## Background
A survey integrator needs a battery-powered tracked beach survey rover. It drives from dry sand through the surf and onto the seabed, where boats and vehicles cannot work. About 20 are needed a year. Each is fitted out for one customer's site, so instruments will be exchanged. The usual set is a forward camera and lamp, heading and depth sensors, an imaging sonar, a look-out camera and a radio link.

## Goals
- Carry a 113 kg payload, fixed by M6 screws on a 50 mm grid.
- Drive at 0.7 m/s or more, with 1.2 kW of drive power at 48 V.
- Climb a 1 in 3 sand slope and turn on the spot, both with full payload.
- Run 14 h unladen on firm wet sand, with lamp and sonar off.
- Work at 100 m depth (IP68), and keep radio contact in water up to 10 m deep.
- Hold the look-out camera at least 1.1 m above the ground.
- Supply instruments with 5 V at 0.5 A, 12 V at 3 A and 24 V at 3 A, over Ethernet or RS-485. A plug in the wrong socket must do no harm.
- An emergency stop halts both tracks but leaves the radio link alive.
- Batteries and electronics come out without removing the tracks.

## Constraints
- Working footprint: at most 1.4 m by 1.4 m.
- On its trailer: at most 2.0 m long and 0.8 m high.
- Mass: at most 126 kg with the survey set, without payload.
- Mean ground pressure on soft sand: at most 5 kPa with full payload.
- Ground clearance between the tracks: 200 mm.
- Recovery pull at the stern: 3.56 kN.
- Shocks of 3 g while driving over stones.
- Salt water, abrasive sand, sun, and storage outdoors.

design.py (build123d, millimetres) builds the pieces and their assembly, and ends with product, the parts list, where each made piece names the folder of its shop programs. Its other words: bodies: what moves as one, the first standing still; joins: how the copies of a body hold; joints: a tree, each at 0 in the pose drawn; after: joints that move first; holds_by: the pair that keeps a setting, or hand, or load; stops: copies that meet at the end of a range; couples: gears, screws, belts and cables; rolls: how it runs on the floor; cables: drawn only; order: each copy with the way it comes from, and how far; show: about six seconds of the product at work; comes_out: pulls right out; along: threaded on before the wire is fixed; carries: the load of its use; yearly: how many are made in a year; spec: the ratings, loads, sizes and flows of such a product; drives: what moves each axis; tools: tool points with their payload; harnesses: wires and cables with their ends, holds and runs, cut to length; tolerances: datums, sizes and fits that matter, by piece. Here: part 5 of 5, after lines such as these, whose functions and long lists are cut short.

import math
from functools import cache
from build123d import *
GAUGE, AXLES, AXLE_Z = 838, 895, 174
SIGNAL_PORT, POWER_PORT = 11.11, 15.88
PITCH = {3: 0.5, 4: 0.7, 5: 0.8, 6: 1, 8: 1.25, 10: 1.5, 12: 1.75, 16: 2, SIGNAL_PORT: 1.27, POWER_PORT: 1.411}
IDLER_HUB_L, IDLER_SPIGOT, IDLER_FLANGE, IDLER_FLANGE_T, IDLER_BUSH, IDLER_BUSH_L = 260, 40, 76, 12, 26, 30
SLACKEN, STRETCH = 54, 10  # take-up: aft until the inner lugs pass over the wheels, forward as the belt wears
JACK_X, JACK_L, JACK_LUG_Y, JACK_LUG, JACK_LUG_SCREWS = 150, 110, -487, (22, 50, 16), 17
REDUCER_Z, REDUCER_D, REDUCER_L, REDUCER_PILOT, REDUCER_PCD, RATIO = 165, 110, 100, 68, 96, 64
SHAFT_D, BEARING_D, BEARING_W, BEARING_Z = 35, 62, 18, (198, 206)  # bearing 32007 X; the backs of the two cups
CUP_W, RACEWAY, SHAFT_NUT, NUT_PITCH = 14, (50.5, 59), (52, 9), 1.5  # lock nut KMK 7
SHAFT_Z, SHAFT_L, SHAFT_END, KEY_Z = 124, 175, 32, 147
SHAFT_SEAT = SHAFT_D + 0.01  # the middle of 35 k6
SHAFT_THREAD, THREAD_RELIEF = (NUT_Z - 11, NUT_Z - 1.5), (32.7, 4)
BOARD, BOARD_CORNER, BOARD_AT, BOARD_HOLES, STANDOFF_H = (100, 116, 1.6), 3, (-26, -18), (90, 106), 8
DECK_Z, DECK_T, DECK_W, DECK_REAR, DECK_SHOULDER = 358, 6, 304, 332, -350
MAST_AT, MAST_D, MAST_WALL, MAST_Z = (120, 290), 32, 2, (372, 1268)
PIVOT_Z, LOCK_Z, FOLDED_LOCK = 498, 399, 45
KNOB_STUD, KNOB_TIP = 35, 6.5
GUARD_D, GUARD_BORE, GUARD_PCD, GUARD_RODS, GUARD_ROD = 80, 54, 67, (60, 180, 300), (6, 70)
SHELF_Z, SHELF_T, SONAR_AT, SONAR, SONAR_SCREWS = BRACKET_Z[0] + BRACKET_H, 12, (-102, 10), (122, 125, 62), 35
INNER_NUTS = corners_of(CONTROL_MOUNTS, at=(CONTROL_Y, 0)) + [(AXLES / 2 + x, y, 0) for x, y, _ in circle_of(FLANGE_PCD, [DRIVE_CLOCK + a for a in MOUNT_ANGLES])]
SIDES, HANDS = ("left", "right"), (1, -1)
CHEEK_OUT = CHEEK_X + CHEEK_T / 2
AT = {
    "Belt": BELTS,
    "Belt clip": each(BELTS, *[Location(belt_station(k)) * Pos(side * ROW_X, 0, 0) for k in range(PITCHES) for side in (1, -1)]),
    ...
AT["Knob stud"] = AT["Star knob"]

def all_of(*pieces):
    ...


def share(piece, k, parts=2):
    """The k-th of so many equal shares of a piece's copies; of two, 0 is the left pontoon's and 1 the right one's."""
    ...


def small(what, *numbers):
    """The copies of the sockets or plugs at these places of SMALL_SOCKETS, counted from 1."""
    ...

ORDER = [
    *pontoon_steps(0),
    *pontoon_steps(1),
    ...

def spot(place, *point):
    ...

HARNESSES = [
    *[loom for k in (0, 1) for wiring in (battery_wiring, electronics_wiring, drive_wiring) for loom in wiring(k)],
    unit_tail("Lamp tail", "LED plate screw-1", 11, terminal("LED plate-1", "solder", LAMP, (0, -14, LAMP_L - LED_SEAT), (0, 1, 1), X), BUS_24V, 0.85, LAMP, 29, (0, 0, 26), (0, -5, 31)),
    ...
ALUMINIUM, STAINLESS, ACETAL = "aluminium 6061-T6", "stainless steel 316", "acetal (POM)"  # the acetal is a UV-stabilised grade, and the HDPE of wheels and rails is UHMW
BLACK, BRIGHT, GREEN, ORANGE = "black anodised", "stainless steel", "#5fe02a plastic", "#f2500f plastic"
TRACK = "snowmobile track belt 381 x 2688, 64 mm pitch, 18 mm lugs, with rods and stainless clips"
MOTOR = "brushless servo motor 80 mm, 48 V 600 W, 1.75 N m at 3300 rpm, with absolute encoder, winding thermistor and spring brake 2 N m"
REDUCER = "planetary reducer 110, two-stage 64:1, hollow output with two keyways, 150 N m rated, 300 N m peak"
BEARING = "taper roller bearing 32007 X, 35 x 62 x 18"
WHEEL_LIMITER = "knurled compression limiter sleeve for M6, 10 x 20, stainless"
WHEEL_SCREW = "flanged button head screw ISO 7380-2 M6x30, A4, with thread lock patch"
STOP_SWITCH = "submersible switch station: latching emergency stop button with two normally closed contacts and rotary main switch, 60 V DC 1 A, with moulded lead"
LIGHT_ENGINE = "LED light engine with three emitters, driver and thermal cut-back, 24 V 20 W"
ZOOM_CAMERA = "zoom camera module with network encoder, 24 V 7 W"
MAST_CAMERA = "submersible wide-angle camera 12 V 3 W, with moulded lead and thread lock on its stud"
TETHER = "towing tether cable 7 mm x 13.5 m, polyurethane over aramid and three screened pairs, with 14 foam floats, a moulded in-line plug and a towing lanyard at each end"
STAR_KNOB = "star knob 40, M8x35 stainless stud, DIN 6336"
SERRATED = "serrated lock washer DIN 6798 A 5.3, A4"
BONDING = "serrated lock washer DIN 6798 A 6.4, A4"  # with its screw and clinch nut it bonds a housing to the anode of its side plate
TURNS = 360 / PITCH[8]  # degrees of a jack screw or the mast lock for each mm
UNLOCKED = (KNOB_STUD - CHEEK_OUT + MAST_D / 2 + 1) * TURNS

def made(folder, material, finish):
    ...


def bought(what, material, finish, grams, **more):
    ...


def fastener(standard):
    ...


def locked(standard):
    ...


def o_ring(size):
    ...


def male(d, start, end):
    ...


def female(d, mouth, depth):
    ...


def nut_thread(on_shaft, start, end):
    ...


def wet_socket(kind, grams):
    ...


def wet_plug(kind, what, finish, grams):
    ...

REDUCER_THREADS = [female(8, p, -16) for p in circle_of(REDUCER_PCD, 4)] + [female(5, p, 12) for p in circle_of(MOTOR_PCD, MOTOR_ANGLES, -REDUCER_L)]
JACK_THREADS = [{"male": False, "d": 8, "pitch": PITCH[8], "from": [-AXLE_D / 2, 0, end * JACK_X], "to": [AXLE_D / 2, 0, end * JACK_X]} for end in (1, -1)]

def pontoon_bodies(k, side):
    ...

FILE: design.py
def pontoon_joints(k, side):
    x = HANDS[k] * GAUGE / 2
    rear, front = [x, AXLES / 2, AXLE_Z], [x, -AXLES / 2, AXLE_Z]
    return [
        {"name": f"{side} drive", "type": "hinge", "on": "hull", "moves": f"{side} sprockets", "at": rear, "axis": [1, 0, 0]},
        {"name": f"{side} rotor", "type": "hinge", "on": "hull", "moves": f"{side} rotor", "at": rear, "axis": [1, 0, 0]},
        {"name": f"{side} take-up", "type": "slide", "on": "hull", "moves": f"{side} idler axle", "at": front, "axis": [0, -1, 0], "range": [-SLACKEN, 0]},  # a new belt is taut at 0; a worn one lets it go on by STRETCH
        {"name": f"{side} idler", "type": "hinge", "on": f"{side} idler axle", "moves": f"{side} idler", "at": front, "axis": [1, 0, 0]},
        {"name": f"{side} outer jack", "type": "hinge", "on": "hull", "moves": f"{side} outer jack", "at": [x + HANDS[k] * JACK_X, JACK_LUG_Y, AXLE_Z], "axis": [0, 1, 0], "range": [-SLACKEN * TURNS, 0],
         "holds_by": [f"Jack nut-{2 * k + 2}", f"Jack lug-{2 * k + 2}"]},  # the lock nut is slackened to turn the jack
        {"name": f"{side} inner jack", "type": "hinge", "on": "hull", "moves": f"{side} inner jack", "at": [x - HANDS[k] * JACK_X, JACK_LUG_Y, AXLE_Z], "axis": [0, 1, 0],
         "holds_by": [f"Jack nut-{2 * k + 1}", f"Jack lug-{2 * k + 1}"]},
    ]


def pontoon_couples(k, side):
    n = k + 1
    return [
        {"follows": f"{side} rotor", "drive": f"{side} drive", "ratio": RATIO, "between": [f"Reducer input-{n}", f"Reducer output-{n}"], "unit": True},
        *[{"follows": f"{side} idler", "drive": f"{side} drive", "between": [wheel, sprocket], "belt": f"Belt-{n}"} for wheel, sprocket in zip(share("Idler wheel", k), share("Sprocket", k))],
        {"follows": f"{side} take-up", "drive": f"{side} outer jack", "ratio": 1 / TURNS, "between": [f"Idler axle-{n}", f"Jack screw-{2 * n}"]},
        {"follows": f"{side} inner jack", "drive": f"{side} take-up", "ratio": TURNS, "between": [f"Jack screw-{2 * n - 1}", f"Idler axle-{n}"]},  # the axle does not turn this jack: the fitter turns both alike
    ]


product = {
    "name": "Tracked beach survey rover (amphibious seabed crawler)",
    "yearly": 20,
    "pieces": {
        "Belt": bought(TRACK, "rubber", "black rubber", 10500),
        "Belt clip": bought(TRACK, STAINLESS, BRIGHT, 14),
        "Inner side plate": made("inner_side_plate", ALUMINIUM, BLACK),
        "Outer side plate": made("outer_side_plate", ALUMINIUM, BLACK),
        "Bulkhead": made("bulkhead", ALUMINIUM, BLACK),
        "Frame screw": locked("ISO4762 M6x16"),
        "Slide rail": made("slide_rail", "HDPE", "black plastic"),
        "Rail screw": fastener("ISO4762 M6x50"),
        "Rail sleeve": bought("compression limiter sleeve for M6, 8.2 x 33, stainless", STAINLESS, BRIGHT, 4.9),
        "Rail washer": bought("large washer ISO 7093 M6, 6.4 x 18 x 1.6, A4", STAINLESS, BRIGHT, 2.8),
        "Rail nut": fastener("ISO7040 M6"),
        "Bridge lug": made("bridge_lug", ALUMINIUM, BLACK),
        "Lug screw": locked("ISO4762 M8x20"),
        "Bridge dowel": bought("half-length grooved pin ISO 8745, 8 x 30, A4", STAINLESS, BRIGHT, 12),
        "Anode": bought("zinc disc anode 50 x 10, with a cast-in steel eye", "zinc", "zinc", 135),
        "Idler anode": bought("zinc button anode 20 x 10, with a cast-in steel eye", "zinc", "zinc", 21),
        "Anode washer": bought(SERRATED, STAINLESS, BRIGHT, 0.3),
        "Anode screw": locked("ISO4762 M5x16"),
        "Bond washer": bought(SERRATED, STAINLESS, BRIGHT, 0.3),
        "Bond screw": fastener("ISO4762 M5x8"),
        "Fender": made("fender", ALUMINIUM, BLACK),
        "Fender screw": locked("ISO4762 M6x16"),
        "Fender lug": made("fender_lug", ALUMINIUM, BLACK),
        "Fender lug screw": locked("ISO4762 M6x16"),
        "Inner clinch nut": fastener("CLINCH M6"),
        "Idler wheel": made("idler_wheel", "HDPE", "black plastic"),
        "Idler hub": made("idler_hub", ALUMINIUM, BLACK),
        "Idler bush": made("idler_bush", ACETAL, "white plastic"),
        "Idler screw": bought(WHEEL_SCREW, STAINLESS, BRIGHT, 8, threads=[male(6, 0, -30)]),
        "Idler sleeve": bought(WHEEL_LIMITER, STAINLESS, BRIGHT, 7),

        "Idler axle": {**made("idler_axle", STAINLESS, BRIGHT), "threads": JACK_THREADS},
        "Jack lug": made("jack_lug", ALUMINIUM, BLACK),
        "Jack lug screw": locked("ISO4762 M6x16"),
        "Jack screw": fastener("ISO4017 M8x110"),
        "Jack nut": fastener("ISO7040 M8"),
        "Drive housing": made("drive_housing", ALUMINIUM, BLACK),
        "Drive screw": locked("ISO4762 M6x25"),
        "Drive washer": bought(BONDING, STAINLESS, BRIGHT, 0.4),
        "Tail cover": made("tail_cover", ALUMINIUM, BLACK),
        "Cover O-ring": o_ring("106.5x3.53"),
        "Cover screw": locked("ISO4762 M6x16"),
        "Reducer case": bought(REDUCER, "steel", "bright steel", 2300, threads=REDUCER_THREADS),
        "Reducer output": bought(REDUCER, "steel", "bright steel", 1400),
        "Reducer input": bought(REDUCER, "steel", "bright steel", 110),
        "Reducer screw": locked("ISO4762 M8x25"),
        "Bonded seal": bought("bonded seal washer M8, 8.7 x 14 x 1, stainless and nitrile", STAINLESS, BRIGHT, 0.6),
        "Motor stator": bought(MOTOR, "steel", "dark grey paint", 1650),
        "Motor rotor": bought(MOTOR, "steel", "bright steel", 750),
        "Motor brake": bought(MOTOR, "steel", "zinc steel", 700),
        "Motor encoder": bought(MOTOR, "PC", "black plastic", 25),
        "Motor screw": locked("ISO4762 M5x16"),
        "Output shaft": {**made("output_shaft", STAINLESS, BRIGHT), "threads": [nut_thread(True, *[z - SHAFT_Z for z in SHAFT_THREAD])]},
        "Shaft key": bought("parallel key DIN6885 A 10 x 8 x 40, C45", "steel C45", "bright steel", 24),
        "Shaft nut": bought("self-locking bearing nut KMK 7, M35 x 1.5", "steel", "bright steel", 65, threads=[nut_thread(False, 0, SHAFT_NUT[1])]),
        "Seal sleeve": bought("zirconia shaft sleeve 42 x 48 x 22, 1200 HV, ground to Ra 0.2", "ceramic", "white ceramic", 55),
        "Journal sleeve": bought("zirconia shaft sleeve 30 x 36 x 26, 1200 HV, ground to Ra 0.2", "ceramic", "white ceramic", 48),
        "Bearing inner ring": bought(BEARING, "bearing steel 100Cr6", "bright steel", 150),
        "Bearing outer ring": bought(BEARING, "bearing steel 100Cr6", "bright steel", 72),
        "Circlip": bought("bore circlip DIN 472 62 x 2, groove 65 x 2.15", "spring steel", "blackened spring steel", 12, flexible=True),
        "Shaft seal": bought("rotary shaft seal 48 x 62 x 8, high-pressure type with backed lip for 20 bar, FKM", "rubber FKM", "black rubber", 20),
        "V-ring": bought("V-ring dirt excluder V-70A, NBR", "rubber NBR", "black rubber", 11),
        "Bearing spacer": made("bearing_spacer", ALUMINIUM, "aluminium"),
        "Seal spacer": made("seal_spacer", ACETAL, "white plastic"),
        "Drive hub": made("drive_hub", ALUMINIUM, "grey anodised"),
        "Shaft screw": locked("ISO10642 M8x20"),
        "Hub bush": made("hub_bush", ACETAL, "black plastic"),
        "Bush washer": fastener("ISO7089 M5"),
        "Bush screw": locked("ISO4762 M5x14"),
        "Hub screw": locked("ISO10642 M6x40"),
        "Drum": made("drum", ALUMINIUM, BLACK),
        "Sprocket": made("sprocket", "HDPE", "black plastic"),
        "Sprocket sleeve": bought(WHEEL_LIMITER, STAINLESS, BRIGHT, 7),
        "Sprocket screw": bought(WHEEL_SCREW, STAINLESS, BRIGHT, 8, threads=[male(6, 0, -30)]),
        "Battery case": made("battery_case", ALUMINIUM, BLACK),
        "Battery lid": made("battery_lid", ALUMINIUM, BLACK),
        "Battery lid O-ring": bought("O-ring 346 x 3.53, NBR 70", "rubber NBR", "black rubber", 13),
        "Battery lid screw": locked("ISO4762 M5x14"),
        "Battery handle": bought("webbing carrying handle 25 x 290, with eyelets", "fabric", "black fabric", 14),
        "Handle washer": fastener("ISO7089 M5"),
        "Handle screw": locked("ISO4762 M5x14"),
        "Battery screw": locked("ISO4762 M6x20"),
        "Battery washer": bought(BONDING, STAINLESS, BRIGHT, 0.4),
        "Clinch nut": fastener("CLINCH M6"),
        "Battery pack": bought("lithium-ion battery pack 13S8P 21700, 48.1 V 40 Ah, with BMS protection, thermistor, a 3 A fused auxiliary output and a fused 10 A charge inlet behind a blocking diode", "lithium-ion cells", "blue plastic", 8000),
        "Pack pad": made("pack_pad", "foam", "dark grey foam"),
        "Contactor": bought("sealed DC contactor 72 V 50 A, coil 48 V 3 W", "PA6-GF30", "black plastic", 90),
        "Main fuse": bought("fuse holder with blade fuse 58 V 20 A", "PA6-GF30", "red plastic", 40),
        "Bay screw": locked("ISO4762 M3x8"),
        "Vent plug": bought("vacuum test and relief vent plug 7/16-20 with O-ring", STAINLESS, BRIGHT, 18, threads=[male(SIGNAL_PORT, 0, -9)]),
        "Electronics case": made("electronics_case", ALUMINIUM, BLACK),
        "Electronics lid": made("electronics_lid", ALUMINIUM, BLACK),
        "Electronics lid O-ring": bought("O-ring 240.9 x 3.53, NBR 70", "rubber NBR", "black rubber", 9),
        "Electronics lid screw": locked("ISO4762 M5x14"),
        "Case screw": locked("ISO4762 M6x20"),
        "Case washer": bought(BONDING, STAINLESS, BRIGHT, 0.4),
        "Power board": made("power_board", "FR4", "green"),
        "Standoff": bought("male-female hexagon standoff M3 x 8 + 5, brass", "brass", "brass", 1.6, threads=[male(3, 0, -5), female(3, (0, 0, STANDOFF_H), -7.2)]),
        "Board screw": locked("ISO4762 M3x8"),
        "Servo drive": bought("servo controller 60 V, 20 A lasting and 40 A peak, CAN, with safe torque off, motor thermistor input, brake output and watchdog", "aluminium", "blue paint", 130),
        "Computer": bought("embedded navigation computer 12 V 8 W, with attitude sensor, leak probe, watchdog output, CAN, three Ethernet and two RS-485 ports", "aluminium", "aluminium", 190),
        "Unit screw": locked("ISO4762 M3x8"),
        "Power socket": wet_socket("Power", 62),
        "Power plug": wet_plug("Power", "plug", "#8c1c14 plastic", 36),
        "Motor socket": wet_socket("Motor", 70),
        "Motor plug": wet_plug("Motor", "plug", "black plastic", 40),
        "Link socket": wet_socket("Link", 28),
        "Link plug": wet_plug("Link", "plug", "black plastic", 15),
        "Switch socket": wet_socket("Switch", 28),
        "Switch plug": wet_plug("Switch", "plug", "black plastic", 15),
        "Charge socket": wet_socket("Charge", 28),
        "Charge cap": wet_plug("Charge", "blanking plug", "black plastic", 8),
        "Signal socket": wet_socket("Signal", 28),
        "Signal plug": wet_plug("Signal", "plug", "black plastic", 15),
        "Elbow plug": wet_plug("Signal", "angled plug", "black plastic", 12),
        "Power cable clip": bought("P-clip 10 mm, black nylon, M5", "PA6", "black plastic", 1.5),
        "Cable clip": bought("P-clip 6.5 mm, black nylon, M6", "PA6", "black plastic", 1.2),
        "Power clip screw": locked("ISO4762 M5x8"),
        "Clip screw": locked("ISO4762 M6x12"),
        "Bridge": made("bridge", ALUMINIUM, BLACK),
        "Bridge bolt": locked("ISO4762 M10x30"),
        "Stringer": made("stringer", ALUMINIUM, BLACK),
        "Stringer screw": locked("ISO4762 M6x25"),
        "Deck": made("deck", ALUMINIUM, "aluminium"),
        "Deck screw": locked("ISO10642 M6x16"),
        "Nose": made("nose", "PA12", "black plastic"),
        "Nose insert": fastener("INSERT M6x12"),
        "Nose screw": locked("ISO4762 M6x25"),
        "Tow eye": bought("eye bolt DIN580 M16, stainless A4", STAINLESS, BRIGHT, 279, threads=[male(16, 0, -27)]),
        "Tow eye nut": fastener("ISO4035 M16"),
        "Stop switch": bought(STOP_SWITCH, ACETAL, "yellow plastic", 140, threads=[{"male": True, "d": 22, "pitch": 1.5, "from": [0, 0, 0], "to": [0, 0, -18]}]),
        "Stop button": bought(STOP_SWITCH, ACETAL, "red plastic", 22),
        "Main switch knob": bought(STOP_SWITCH, ACETAL, "black plastic", 6),
        "Stop switch nut": bought("panel nut M22 x 1.5, black nylon", "PA6", "black plastic", 2, threads=[{"male": False, "d": 22, "pitch": 1.5, "from": [0, 0, 0], "to": [0, 0, 5]}]),
        "Depth gauge": bought("potted pressure sensor 0 to 10 bar, 5 V 0.1 W, RS-485, with moulded lead", ACETAL, "black plastic", 50),
        "Gauge insert": fastener("INSERT M4x8"),
        "Gauge screw": locked("ISO4762 M4x12"),
        "Cable clamp": made("cable_clamp", "PA12", "white plastic"),
        "Cable clamp screw": locked("ISO4762 M5x20"),
        "Lamp housing": made("lamp_housing", ALUMINIUM, BLACK),
        "Lamp bezel": made("lamp_bezel", ALUMINIUM, BLACK),
        "LED plate": bought(LIGHT_ENGINE, "aluminium", "grey paint", 14),
        "LED": bought(LIGHT_ENGINE, "PC", "yellow plastic", 0.5),
        "LED plate screw": locked("ISO4762 M3x8"),
        "Lamp arm": made("lamp_arm", ALUMINIUM, BLACK),
        "Lamp screw": locked("ISO4762 M5x16"),
        "Lamp post": made("lamp_post", ALUMINIUM, BLACK),
        "Foot screw": locked("ISO4762 M6x20"),
        "Window": bought("borosilicate glass window 68 x 10, edges ground", "glass", "clear", 81),
        "Window O-ring": o_ring("66.9x2.62"),
        "Bezel screw": locked("ISO4762 M4x12"),
        "Camera housing": made("camera_housing", ALUMINIUM, BLACK),
        "Camera bezel": made("camera_bezel", ALUMINIUM, BLACK),
        "Camera cap": made("camera_cap", ALUMINIUM, BLACK),
        "Camera cap O-ring": o_ring("75.9x2.62"),
        "Camera cap screw": locked("ISO4762 M4x12"),
        "Camera module": bought(ZOOM_CAMERA, "aluminium", "dark grey paint", 280),
        "Camera lens": bought(ZOOM_CAMERA, "aluminium", "grey paint", 70),
        "Module screw": locked("ISO4762 M3x8"),
        "Camera saddle": made("camera_saddle", "PA12", "black plastic"),
        "Saddle sleeve": bought("compression limiter sleeve for M6, 8.2 x 4, stainless", STAINLESS, BRIGHT, 0.6),
        "Saddle washer": fastener("ISO7089 M6"),
        "Saddle screw": locked("ISO4762 M6x12"),
        "Camera strap": bought("cable tie 7.6 x 450, black nylon, 540 N", "PA6", "black plastic", 5, flexible=True),
        "Gyro base": made("gyro_base", ALUMINIUM, "aluminium"),
        "Gyro O-ring": o_ring("107.4x2.62"),
        "Gyro": bought("fibre-optic gyro with inclinometer, 12 V 4 W, RS-485", "aluminium", "gold", 260),
        "Gyro cover": made("gyro_cover", ALUMINIUM, "aluminium"),
        "Gyro cover screw": locked("ISO4762 M5x20"),
        "Mast cheek": made("mast_cheek", ALUMINIUM, BLACK),
        "Far cheek": made("far_cheek", ALUMINIUM, BLACK),
        "Friction pad": made("friction_pad", "phenolic laminate", "#3a2a1c plastic"),
        "Mast sole": made("mast_sole", ALUMINIUM, BLACK),
        "Sole screw": locked("ISO4762 M6x25"),
        "Cheek screw": locked("ISO4762 M6x35"),
        "Mast stop": made("mast_stop", ALUMINIUM, BLACK),
        "Mast stop screw": locked("ISO4762 M6x20"),
        "Pivot bolt": locked("ISO4762 M8x80"),
        "Pivot nut": fastener("ISO7040 M8"),
        "Pivot spring washer": bought("conical spring washer DIN 6796 M8, 8.4 x 18 x 2, stainless", "stainless spring steel 301", BRIGHT, 3),
        "Star knob": bought(STAR_KNOB, "PA6-GF30", "black plastic", 17),
        "Knob stud": bought(STAR_KNOB, STAINLESS, BRIGHT, 16, threads=[male(8, 0, -KNOB_STUD)]),
        "Mast tube": made("mast_tube", ALUMINIUM, BLACK),
        "Mast heel": made("mast_heel", ALUMINIUM, BLACK),
        "Canister bracket": made("canister_bracket", "PA12", "black plastic"),
        "Canister keeper": made("canister_keeper", "PA12", "black plastic"),
        "Canister band": bought("worm-drive hose clip 90-110 x 12, stainless W5", STAINLESS, BRIGHT, 30, flexible=True),
        "Mast band": bought("worm-drive hose clip 25-40 x 12, stainless W5", STAINLESS, BRIGHT, 17),
        "Canister tube": made("canister_tube", ACETAL, "black plastic"),
        "Canister cap": made("canister_cap", ACETAL, "black plastic"),
        "Canister O-ring": o_ring("63.9x2.62"),
        "Canister set screw": fastener("ISO4026 M3x8"),
        "Guard rod": bought("round male-female standoff M4 x 70, stainless", STAINLESS, BRIGHT, 15, threads=[male(4, 0, -8), female(4, (0, 0, GUARD_ROD[1]), -10)]),
        "Guard ring": made("guard_ring", ALUMINIUM, BLACK),
        "Guard screw": locked("ISO4762 M4x12"),
        "Mast hub": bought("satellite receiver and four-port Ethernet switch module, 12 V 4 W", "FR4", "green plastic", 90),
        "Sonar shelf": made("sonar_shelf", "PA12", "black plastic"),
        "Sonar": bought("multibeam imaging sonar 12 V 18 W, sealed to 300 m, with moulded lead", "aluminium", BLACK, 980, threads=[female(6, (side * SONAR_SCREWS, 0, 0), 13) for side in (1, -1)]),
        "Sonar sleeve": bought("compression limiter sleeve for M6, 8.2 x 12, stainless", STAINLESS, BRIGHT, 1.8),
        "Sonar washer": fastener("ISO7089 M6"),
        "Sonar screw": locked("ISO4762 M6x25"),
        "Float arm": made("float_arm", ALUMINIUM, BLACK),
        "Float": made("float", "HDPE", ORANGE),
        "Float core": made("float_core", ACETAL, "white plastic"),
        "Float cap": made("float_cap", ACETAL, ORANGE),
        "Float keel": made("float_keel", STAINLESS, BRIGHT),
        "Float O-ring": o_ring("55.9x2.62"),
        "Float washer": fastener("ISO7089 M4"),
        "Float screw": fastener("ISO4762 M4x25"),
        "Float eye": bought("eye bolt DIN580 M6, stainless A4, with thread lock", STAINLESS, BRIGHT, 45, threads=[male(6, 0, -13)]),
        "Radio collar": made("radio_collar", "foam", "dark grey foam"),
        "Radio": bought("2.4 GHz radio modem with satellite receiver and antennas, 12 V 6 W", "FR4", "green plastic", 120),
        "Hanger": made("hanger", ALUMINIUM, "#5a4632 anodised"),
        "Pinch screw": locked("ISO4762 M6x25"),
        "Coil hook": made("coil_hook", ALUMINIUM, BLACK),
        "Hook screw": locked("ISO4762 M5x16"),
        "Coil strap": bought("hook-and-loop strap 40 x 300", "fabric", "black fabric", 8),
        "Mast cap": made("mast_cap", ALUMINIUM, BLACK),
        "Masthead camera": bought(MAST_CAMERA, "aluminium", BLACK, 190, threads=[male(8, 0, -14)]),
        "Masthead lens": bought(MAST_CAMERA, "glass", "clear", 4),
        "Tether": bought(TETHER, "TPU", GREEN, 580),
        "Bead": bought(TETHER, "foam", "#2f62c8 plastic", 11),
        "Tether plug": bought(TETHER, "rubber CR", "black rubber", 28),
    },
    "bodies": {
        "hull": all_of("Bridge"),
        **pontoon_bodies(0, "left"),
        **pontoon_bodies(1, "right"),
        "mast lock": ["Star knob-1", "Knob stud-1"],
        "mast": all_of("Mast tube", "Mast heel", "Mast band", "Mast cap", "Masthead camera", "Masthead lens", "Canister bracket", "Canister keeper", "Canister band", "Canister tube", "Canister cap",
                       "Canister O-ring", "Canister set screw", "Mast hub", "Guard rod", "Guard ring", "Guard screw", "Friction pad", "Elbow plug", "Sonar shelf", "Sonar", "Sonar sleeve", "Sonar washer", "Sonar screw",
                       "Float arm", "Float", "Float core", "Float cap", "Float keel", "Float O-ring", "Float washer", "Float screw", "Float eye", "Radio", "Radio collar", "Hanger", "Pinch screw", "Coil hook",
                       "Hook screw", "Coil strap", "Tether", "Bead", "Tether plug") + small("socket", *range(14, 19)) + small("plug", 14, 15)
        + share("Module screw", 1) + ["Vent plug-7", "Star knob-2", "Knob stud-2"],
    },
    "joins": [
        *[[f"Idler bush-{k + 1}", f"Idler hub-{k // 2 + 1}", "press"] for k in range(4)],
        *[[f"Bearing inner ring-{k + 1}", f"Output shaft-{k // 2 + 1}", "press"] for k in range(4)],
        *[[f"Shaft seal-{k + 1}", f"Drive housing-{k // 2 + 1}", "press"] for k in range(4)],
        *[[f"V-ring-{n}", f"Drive housing-{n}", "press"] for n in (1, 2)],  # stretched onto its seat
        *[[f"{piece}-{n}", f"Output shaft-{n}", "glue"] for n in (1, 2) for piece in ("Seal sleeve", "Journal sleeve")],  # epoxy, which also seals under the sleeve
        *[[copy, f"{wheel}-{k + 1}", "press"] for piece, wheel in (("Sprocket sleeve", "Sprocket"), ("Idler sleeve", "Idler wheel")) for k in range(4) for copy in share(piece, k, 4)],
        *[[pad, "Mast tube-1", "glue"] for pad in all_of("Friction pad")],
        *[[f"Bridge dowel-{k + 1}", f"Bridge lug-{k + 1}", "press"] for k in range(4)],
        *[[f"Clinch nut-{k + 1}", f"Outer side plate-{k // 4 + 1}", "press"] for k in range(8)],
        *[[f"Inner clinch nut-{k + 1}", f"Inner side plate-{k // len(INNER_NUTS) + 1}", "press"] for k in range(2 * len(INNER_NUTS))],
        *[[f"Pack pad-{n}", f"Battery pack-{n}", "glue"] for n in (1, 2)],  # self-adhesive
        *[[insert, "Nose-1", "press"] for insert in all_of("Nose insert", "Gauge insert")],  # knurled, and set hot
        ["Radio collar-1", "Radio-1", "glue"],
        ["Mast heel-1", "Mast tube-1", "glue"],
        ["Mast cap-1", "Mast tube-1", "glue"],
        *[[band, held, "clamp"] for band, tongue in zip(all_of("Mast band"), ("Canister bracket-1", "Sonar shelf-1", "Canister bracket-2")) for held in (tongue, "Mast tube-1")],
        *[[f"Canister band-{n}", f"{piece}-{n}", "clamp"] for n in (1, 2) for piece in ("Canister bracket", "Canister keeper")],
        *[["Coil strap-1", held, "tie"] for held in ("Coil hook-1", "Tether-1")],
    ],
    "joints": [
        *pontoon_joints(0, "left"),
        *pontoon_joints(1, "right"),
        {"name": "mast lock", "type": "screw", "on": "hull", "moves": "mast lock", "at": [MAST_AT[0] + CHEEK_OUT, MAST_AT[1], LOCK_Z], "axis": [1, 0, 0], "pitch": PITCH[8],
         "range": [0, KNOB_STUD * TURNS], "comes_out": True},
        {"name": "mast fold", "type": "hinge", "on": "hull", "moves": "mast", "at": [*MAST_AT, PIVOT_Z], "axis": [-1, 0, 0], "range": [0, 90],
         "after": {"mast lock": UNLOCKED}, "holds_by": ["Friction pad-1", "Mast cheek-1"]},
    ],
    "stops": [
        *[{"joint": f"{side} take-up", "at": -SLACKEN, "between": [f"Idler axle-{k + 1}", f"Outer side plate-{k + 1}"]} for k, side in enumerate(SIDES)],
        *[{"joint": "mast fold", "at": angle, "between": ["Mast tube-1", "Mast stop-1"]} for angle in (0, 90)],
    ],
    "couples": pontoon_couples(0, "left") + pontoon_couples(1, "right"),
    "drives": [{"joint": f"{side} drive", "by": [f"Motor stator-{k + 1}", f"Motor rotor-{k + 1}"], "rated": 105, "peak": 270, "speed": 310, "brake": True} for k, side in enumerate(SIDES)],  # 0.77 m/s
    # It rolls on its belts, inside which these sprockets run, and turns on the spot by running them opposite ways
    "rolls": {"along": [0, -1, 0], "wheels": [["left drive", "Sprocket-2"], ["right drive", "Sprocket-4"]]},
    "tools": [{"on": "Deck-1", "at": [0, 0, DECK_Z], "payload_kg": 113}],
    "carries": [{"on": ["Deck-1"], "newtons": 1110}],
    "cables": [  # the tether's lanyards take the float's pull off its plugs
        {"d": 4, "finish": "black fabric", "through": [["hull", [80, 296, 301]], ["hull", [62, 340, 293]], ["hull", spot(AT["Tow eye"][0], 0, 0, 42)]]},
        {"d": 4, "finish": "black fabric", "through": [["mast", [-56, 268, 1129]], ["mast", [-45, 390, 1146]], ["mast", spot(AT["Float eye"][0], 0, 0, 17)]]},
    ],
    "harnesses": HARNESSES,
    "tolerances": {
        "Idler hub": {"features": [{"at": [IDLER_BUSH / 2, 0, end * (IDLER_HUB_L - IDLER_BUSH_L) / 2], "size": "H7"} for end in (1, -1)]},
        "Idler bush": {"features": [{"at": [IDLER_BUSH / 2 + 0.05, 0, IDLER_BUSH_L / 2], "size": "h7"}]},
        "Drive housing": {"features": [{"at": [BEARING_D / 2, 0, z + side * CUP_W / 2], "size": "H7"} for z, side in zip(BEARING_Z, (-1, 1))]},
        "Output shaft": {"features": [{"at": [SHAFT_SEAT / 2, 0, BEARING_Z[0] - SHAFT_Z], "size": "js6", "ra": 0.4}]},
    },
    "order": ORDER,
    "show": [
        {"move": {"roll": 1500}, "seconds": 2.2},
        {"move": {"roll": 0}, "seconds": 2.2},
        {"move": {"mast lock": UNLOCKED}, "seconds": 0.5},
        {"move": {"mast fold": 90}, "seconds": 1.5},
    ],
    "spec": {
        "grams": 126000,
        "size": [1219, 1219, None],
        "volts": 48, "watts": 1200, "run_hours": 14, "ip": 68, "depth_m": 100, "use": "outdoor, wet, salt water",
        "loads": [{"on": "Tow eye-1", "newtons": 3560, "way": [0, 1, 0]}],
    },
}
